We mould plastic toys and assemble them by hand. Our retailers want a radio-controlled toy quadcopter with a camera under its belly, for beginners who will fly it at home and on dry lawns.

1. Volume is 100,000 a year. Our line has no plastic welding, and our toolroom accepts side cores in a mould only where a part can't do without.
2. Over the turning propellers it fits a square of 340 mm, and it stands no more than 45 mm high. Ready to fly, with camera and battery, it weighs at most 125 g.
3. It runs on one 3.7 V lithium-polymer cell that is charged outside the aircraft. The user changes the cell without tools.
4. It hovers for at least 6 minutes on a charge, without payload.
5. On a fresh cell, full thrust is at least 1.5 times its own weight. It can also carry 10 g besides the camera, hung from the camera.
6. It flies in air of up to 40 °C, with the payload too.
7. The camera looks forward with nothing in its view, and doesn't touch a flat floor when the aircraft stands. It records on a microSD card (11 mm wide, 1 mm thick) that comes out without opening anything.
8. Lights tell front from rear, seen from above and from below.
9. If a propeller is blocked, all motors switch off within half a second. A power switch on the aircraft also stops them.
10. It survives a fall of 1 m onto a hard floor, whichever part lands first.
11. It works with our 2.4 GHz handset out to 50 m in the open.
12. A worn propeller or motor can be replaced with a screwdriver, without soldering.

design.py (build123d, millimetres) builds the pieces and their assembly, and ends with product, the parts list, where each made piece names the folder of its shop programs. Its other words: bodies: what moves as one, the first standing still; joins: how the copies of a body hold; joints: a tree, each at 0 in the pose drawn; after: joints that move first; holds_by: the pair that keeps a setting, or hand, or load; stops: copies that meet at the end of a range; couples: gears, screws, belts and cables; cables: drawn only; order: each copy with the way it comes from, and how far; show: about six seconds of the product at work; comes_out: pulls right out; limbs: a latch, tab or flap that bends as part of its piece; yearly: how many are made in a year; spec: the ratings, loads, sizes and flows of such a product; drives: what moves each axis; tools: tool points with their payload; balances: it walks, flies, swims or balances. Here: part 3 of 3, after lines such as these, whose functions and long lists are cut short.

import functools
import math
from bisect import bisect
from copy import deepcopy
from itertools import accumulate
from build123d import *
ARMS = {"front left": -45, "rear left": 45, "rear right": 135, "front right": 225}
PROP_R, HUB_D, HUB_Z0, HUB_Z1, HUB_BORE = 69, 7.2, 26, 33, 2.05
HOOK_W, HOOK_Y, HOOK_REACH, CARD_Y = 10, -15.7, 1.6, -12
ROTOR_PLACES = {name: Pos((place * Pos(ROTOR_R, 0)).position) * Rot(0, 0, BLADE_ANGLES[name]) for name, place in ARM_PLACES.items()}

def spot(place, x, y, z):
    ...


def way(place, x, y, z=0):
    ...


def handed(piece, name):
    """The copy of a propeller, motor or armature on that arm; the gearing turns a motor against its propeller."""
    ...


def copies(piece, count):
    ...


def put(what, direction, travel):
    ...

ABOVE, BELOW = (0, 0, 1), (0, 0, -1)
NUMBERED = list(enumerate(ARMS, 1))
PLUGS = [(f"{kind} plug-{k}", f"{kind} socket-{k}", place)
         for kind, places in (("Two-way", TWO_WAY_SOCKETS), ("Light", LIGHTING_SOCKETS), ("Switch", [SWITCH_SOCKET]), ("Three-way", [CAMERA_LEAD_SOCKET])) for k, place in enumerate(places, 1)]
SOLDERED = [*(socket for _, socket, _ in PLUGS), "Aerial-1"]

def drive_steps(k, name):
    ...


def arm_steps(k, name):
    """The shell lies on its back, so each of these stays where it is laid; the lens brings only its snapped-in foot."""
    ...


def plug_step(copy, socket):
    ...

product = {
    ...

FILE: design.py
    "order": [
        {"put": ["Upper shell-1"]},
        *(step for steps in (drive_steps, arm_steps) for k, name in NUMBERED for step in steps(k, name)),
        {"group": "board", "steps": [{"put": ["Flight board-1"]}, put(SOLDERED, ABOVE, 8)]},
        put("@board", ABOVE, 12), put(copies("Board screw", 4), ABOVE, 14), put("Battery socket-1", ABOVE, 10),
        # The belly stays upright, with all of this lying in it, until the upper shell is on it and screwed. The first cell goes in here, unplugged
        {"group": "belly", "steps": [{"put": ["Lower shell-1"]}, put(["Power switch-1", "Switch slider-1"], ABOVE, 10), put("Nose lens-1", ABOVE, 8), put("Nose lamp-1", ABOVE, 8),
                                     {"put": ["Battery pad-1"], "path": [[0, 2, 0], [0, 0, 14]]}, put("Battery-1", (0, 1, 0), 52), put("Battery door-1", ABOVE, 16)]},
        put("@belly", BELOW, 30), put(copies("Body screw", 4), BELOW, 30),
        # The camera gets its plug on the bench; the lead's other plug goes up through belly and deck as the camera is hooked on
        {"group": "camera", "steps": [{"put": ["Camera bottom-1"]}, put("Camera module-1", ABOVE, 8), put("Camera top-1", ABOVE, 10),
                                      put(copies("Camera case screw", 2), BELOW, 8), put("Three-way plug-2", ABOVE, 8)]},
        {"put": ["@camera"], "path": [[0, -HOOK_REACH - 0.2, 0], [0, 0, -20]]}, put("Camera screw-1", BELOW, 16),
        *(plug_step(plug, place) for plug, _, place in PLUGS),
        put("Canopy-1", ABOVE, 16), put(copies("Canopy screw", 4), BELOW, 34),
        *(step for k, name in NUMBERED for step in (put(handed("Propeller", name), ABOVE, 15), put(f"Propeller screw-{k}", way(ROTOR_PLACES[name], 0, 1), 7))),
        put("Battery plug-1", (0, 1, 0), 10),
    ],
    "show": [{"light": True, "seconds": 0.6},
             {"move": {f"{name} rotor": 360 for name in ARMS}, "seconds": 1.6},
             {"move": {f"{name} rotor": 2880 for name in ARMS}, "seconds": 3.8, "steady": True}],
    "spec": {"grams": 110, "volts": 3.7, "watts": 13, "run_hours": 0.11,
             "loads": [{"on": handed("Propeller", name), "newtons": 0.48, "way": [0, 0, 1], "at": list(spot(ROTOR_PLACES[name], 0, 0, HUB_Z1))} for name in ARMS]},
}
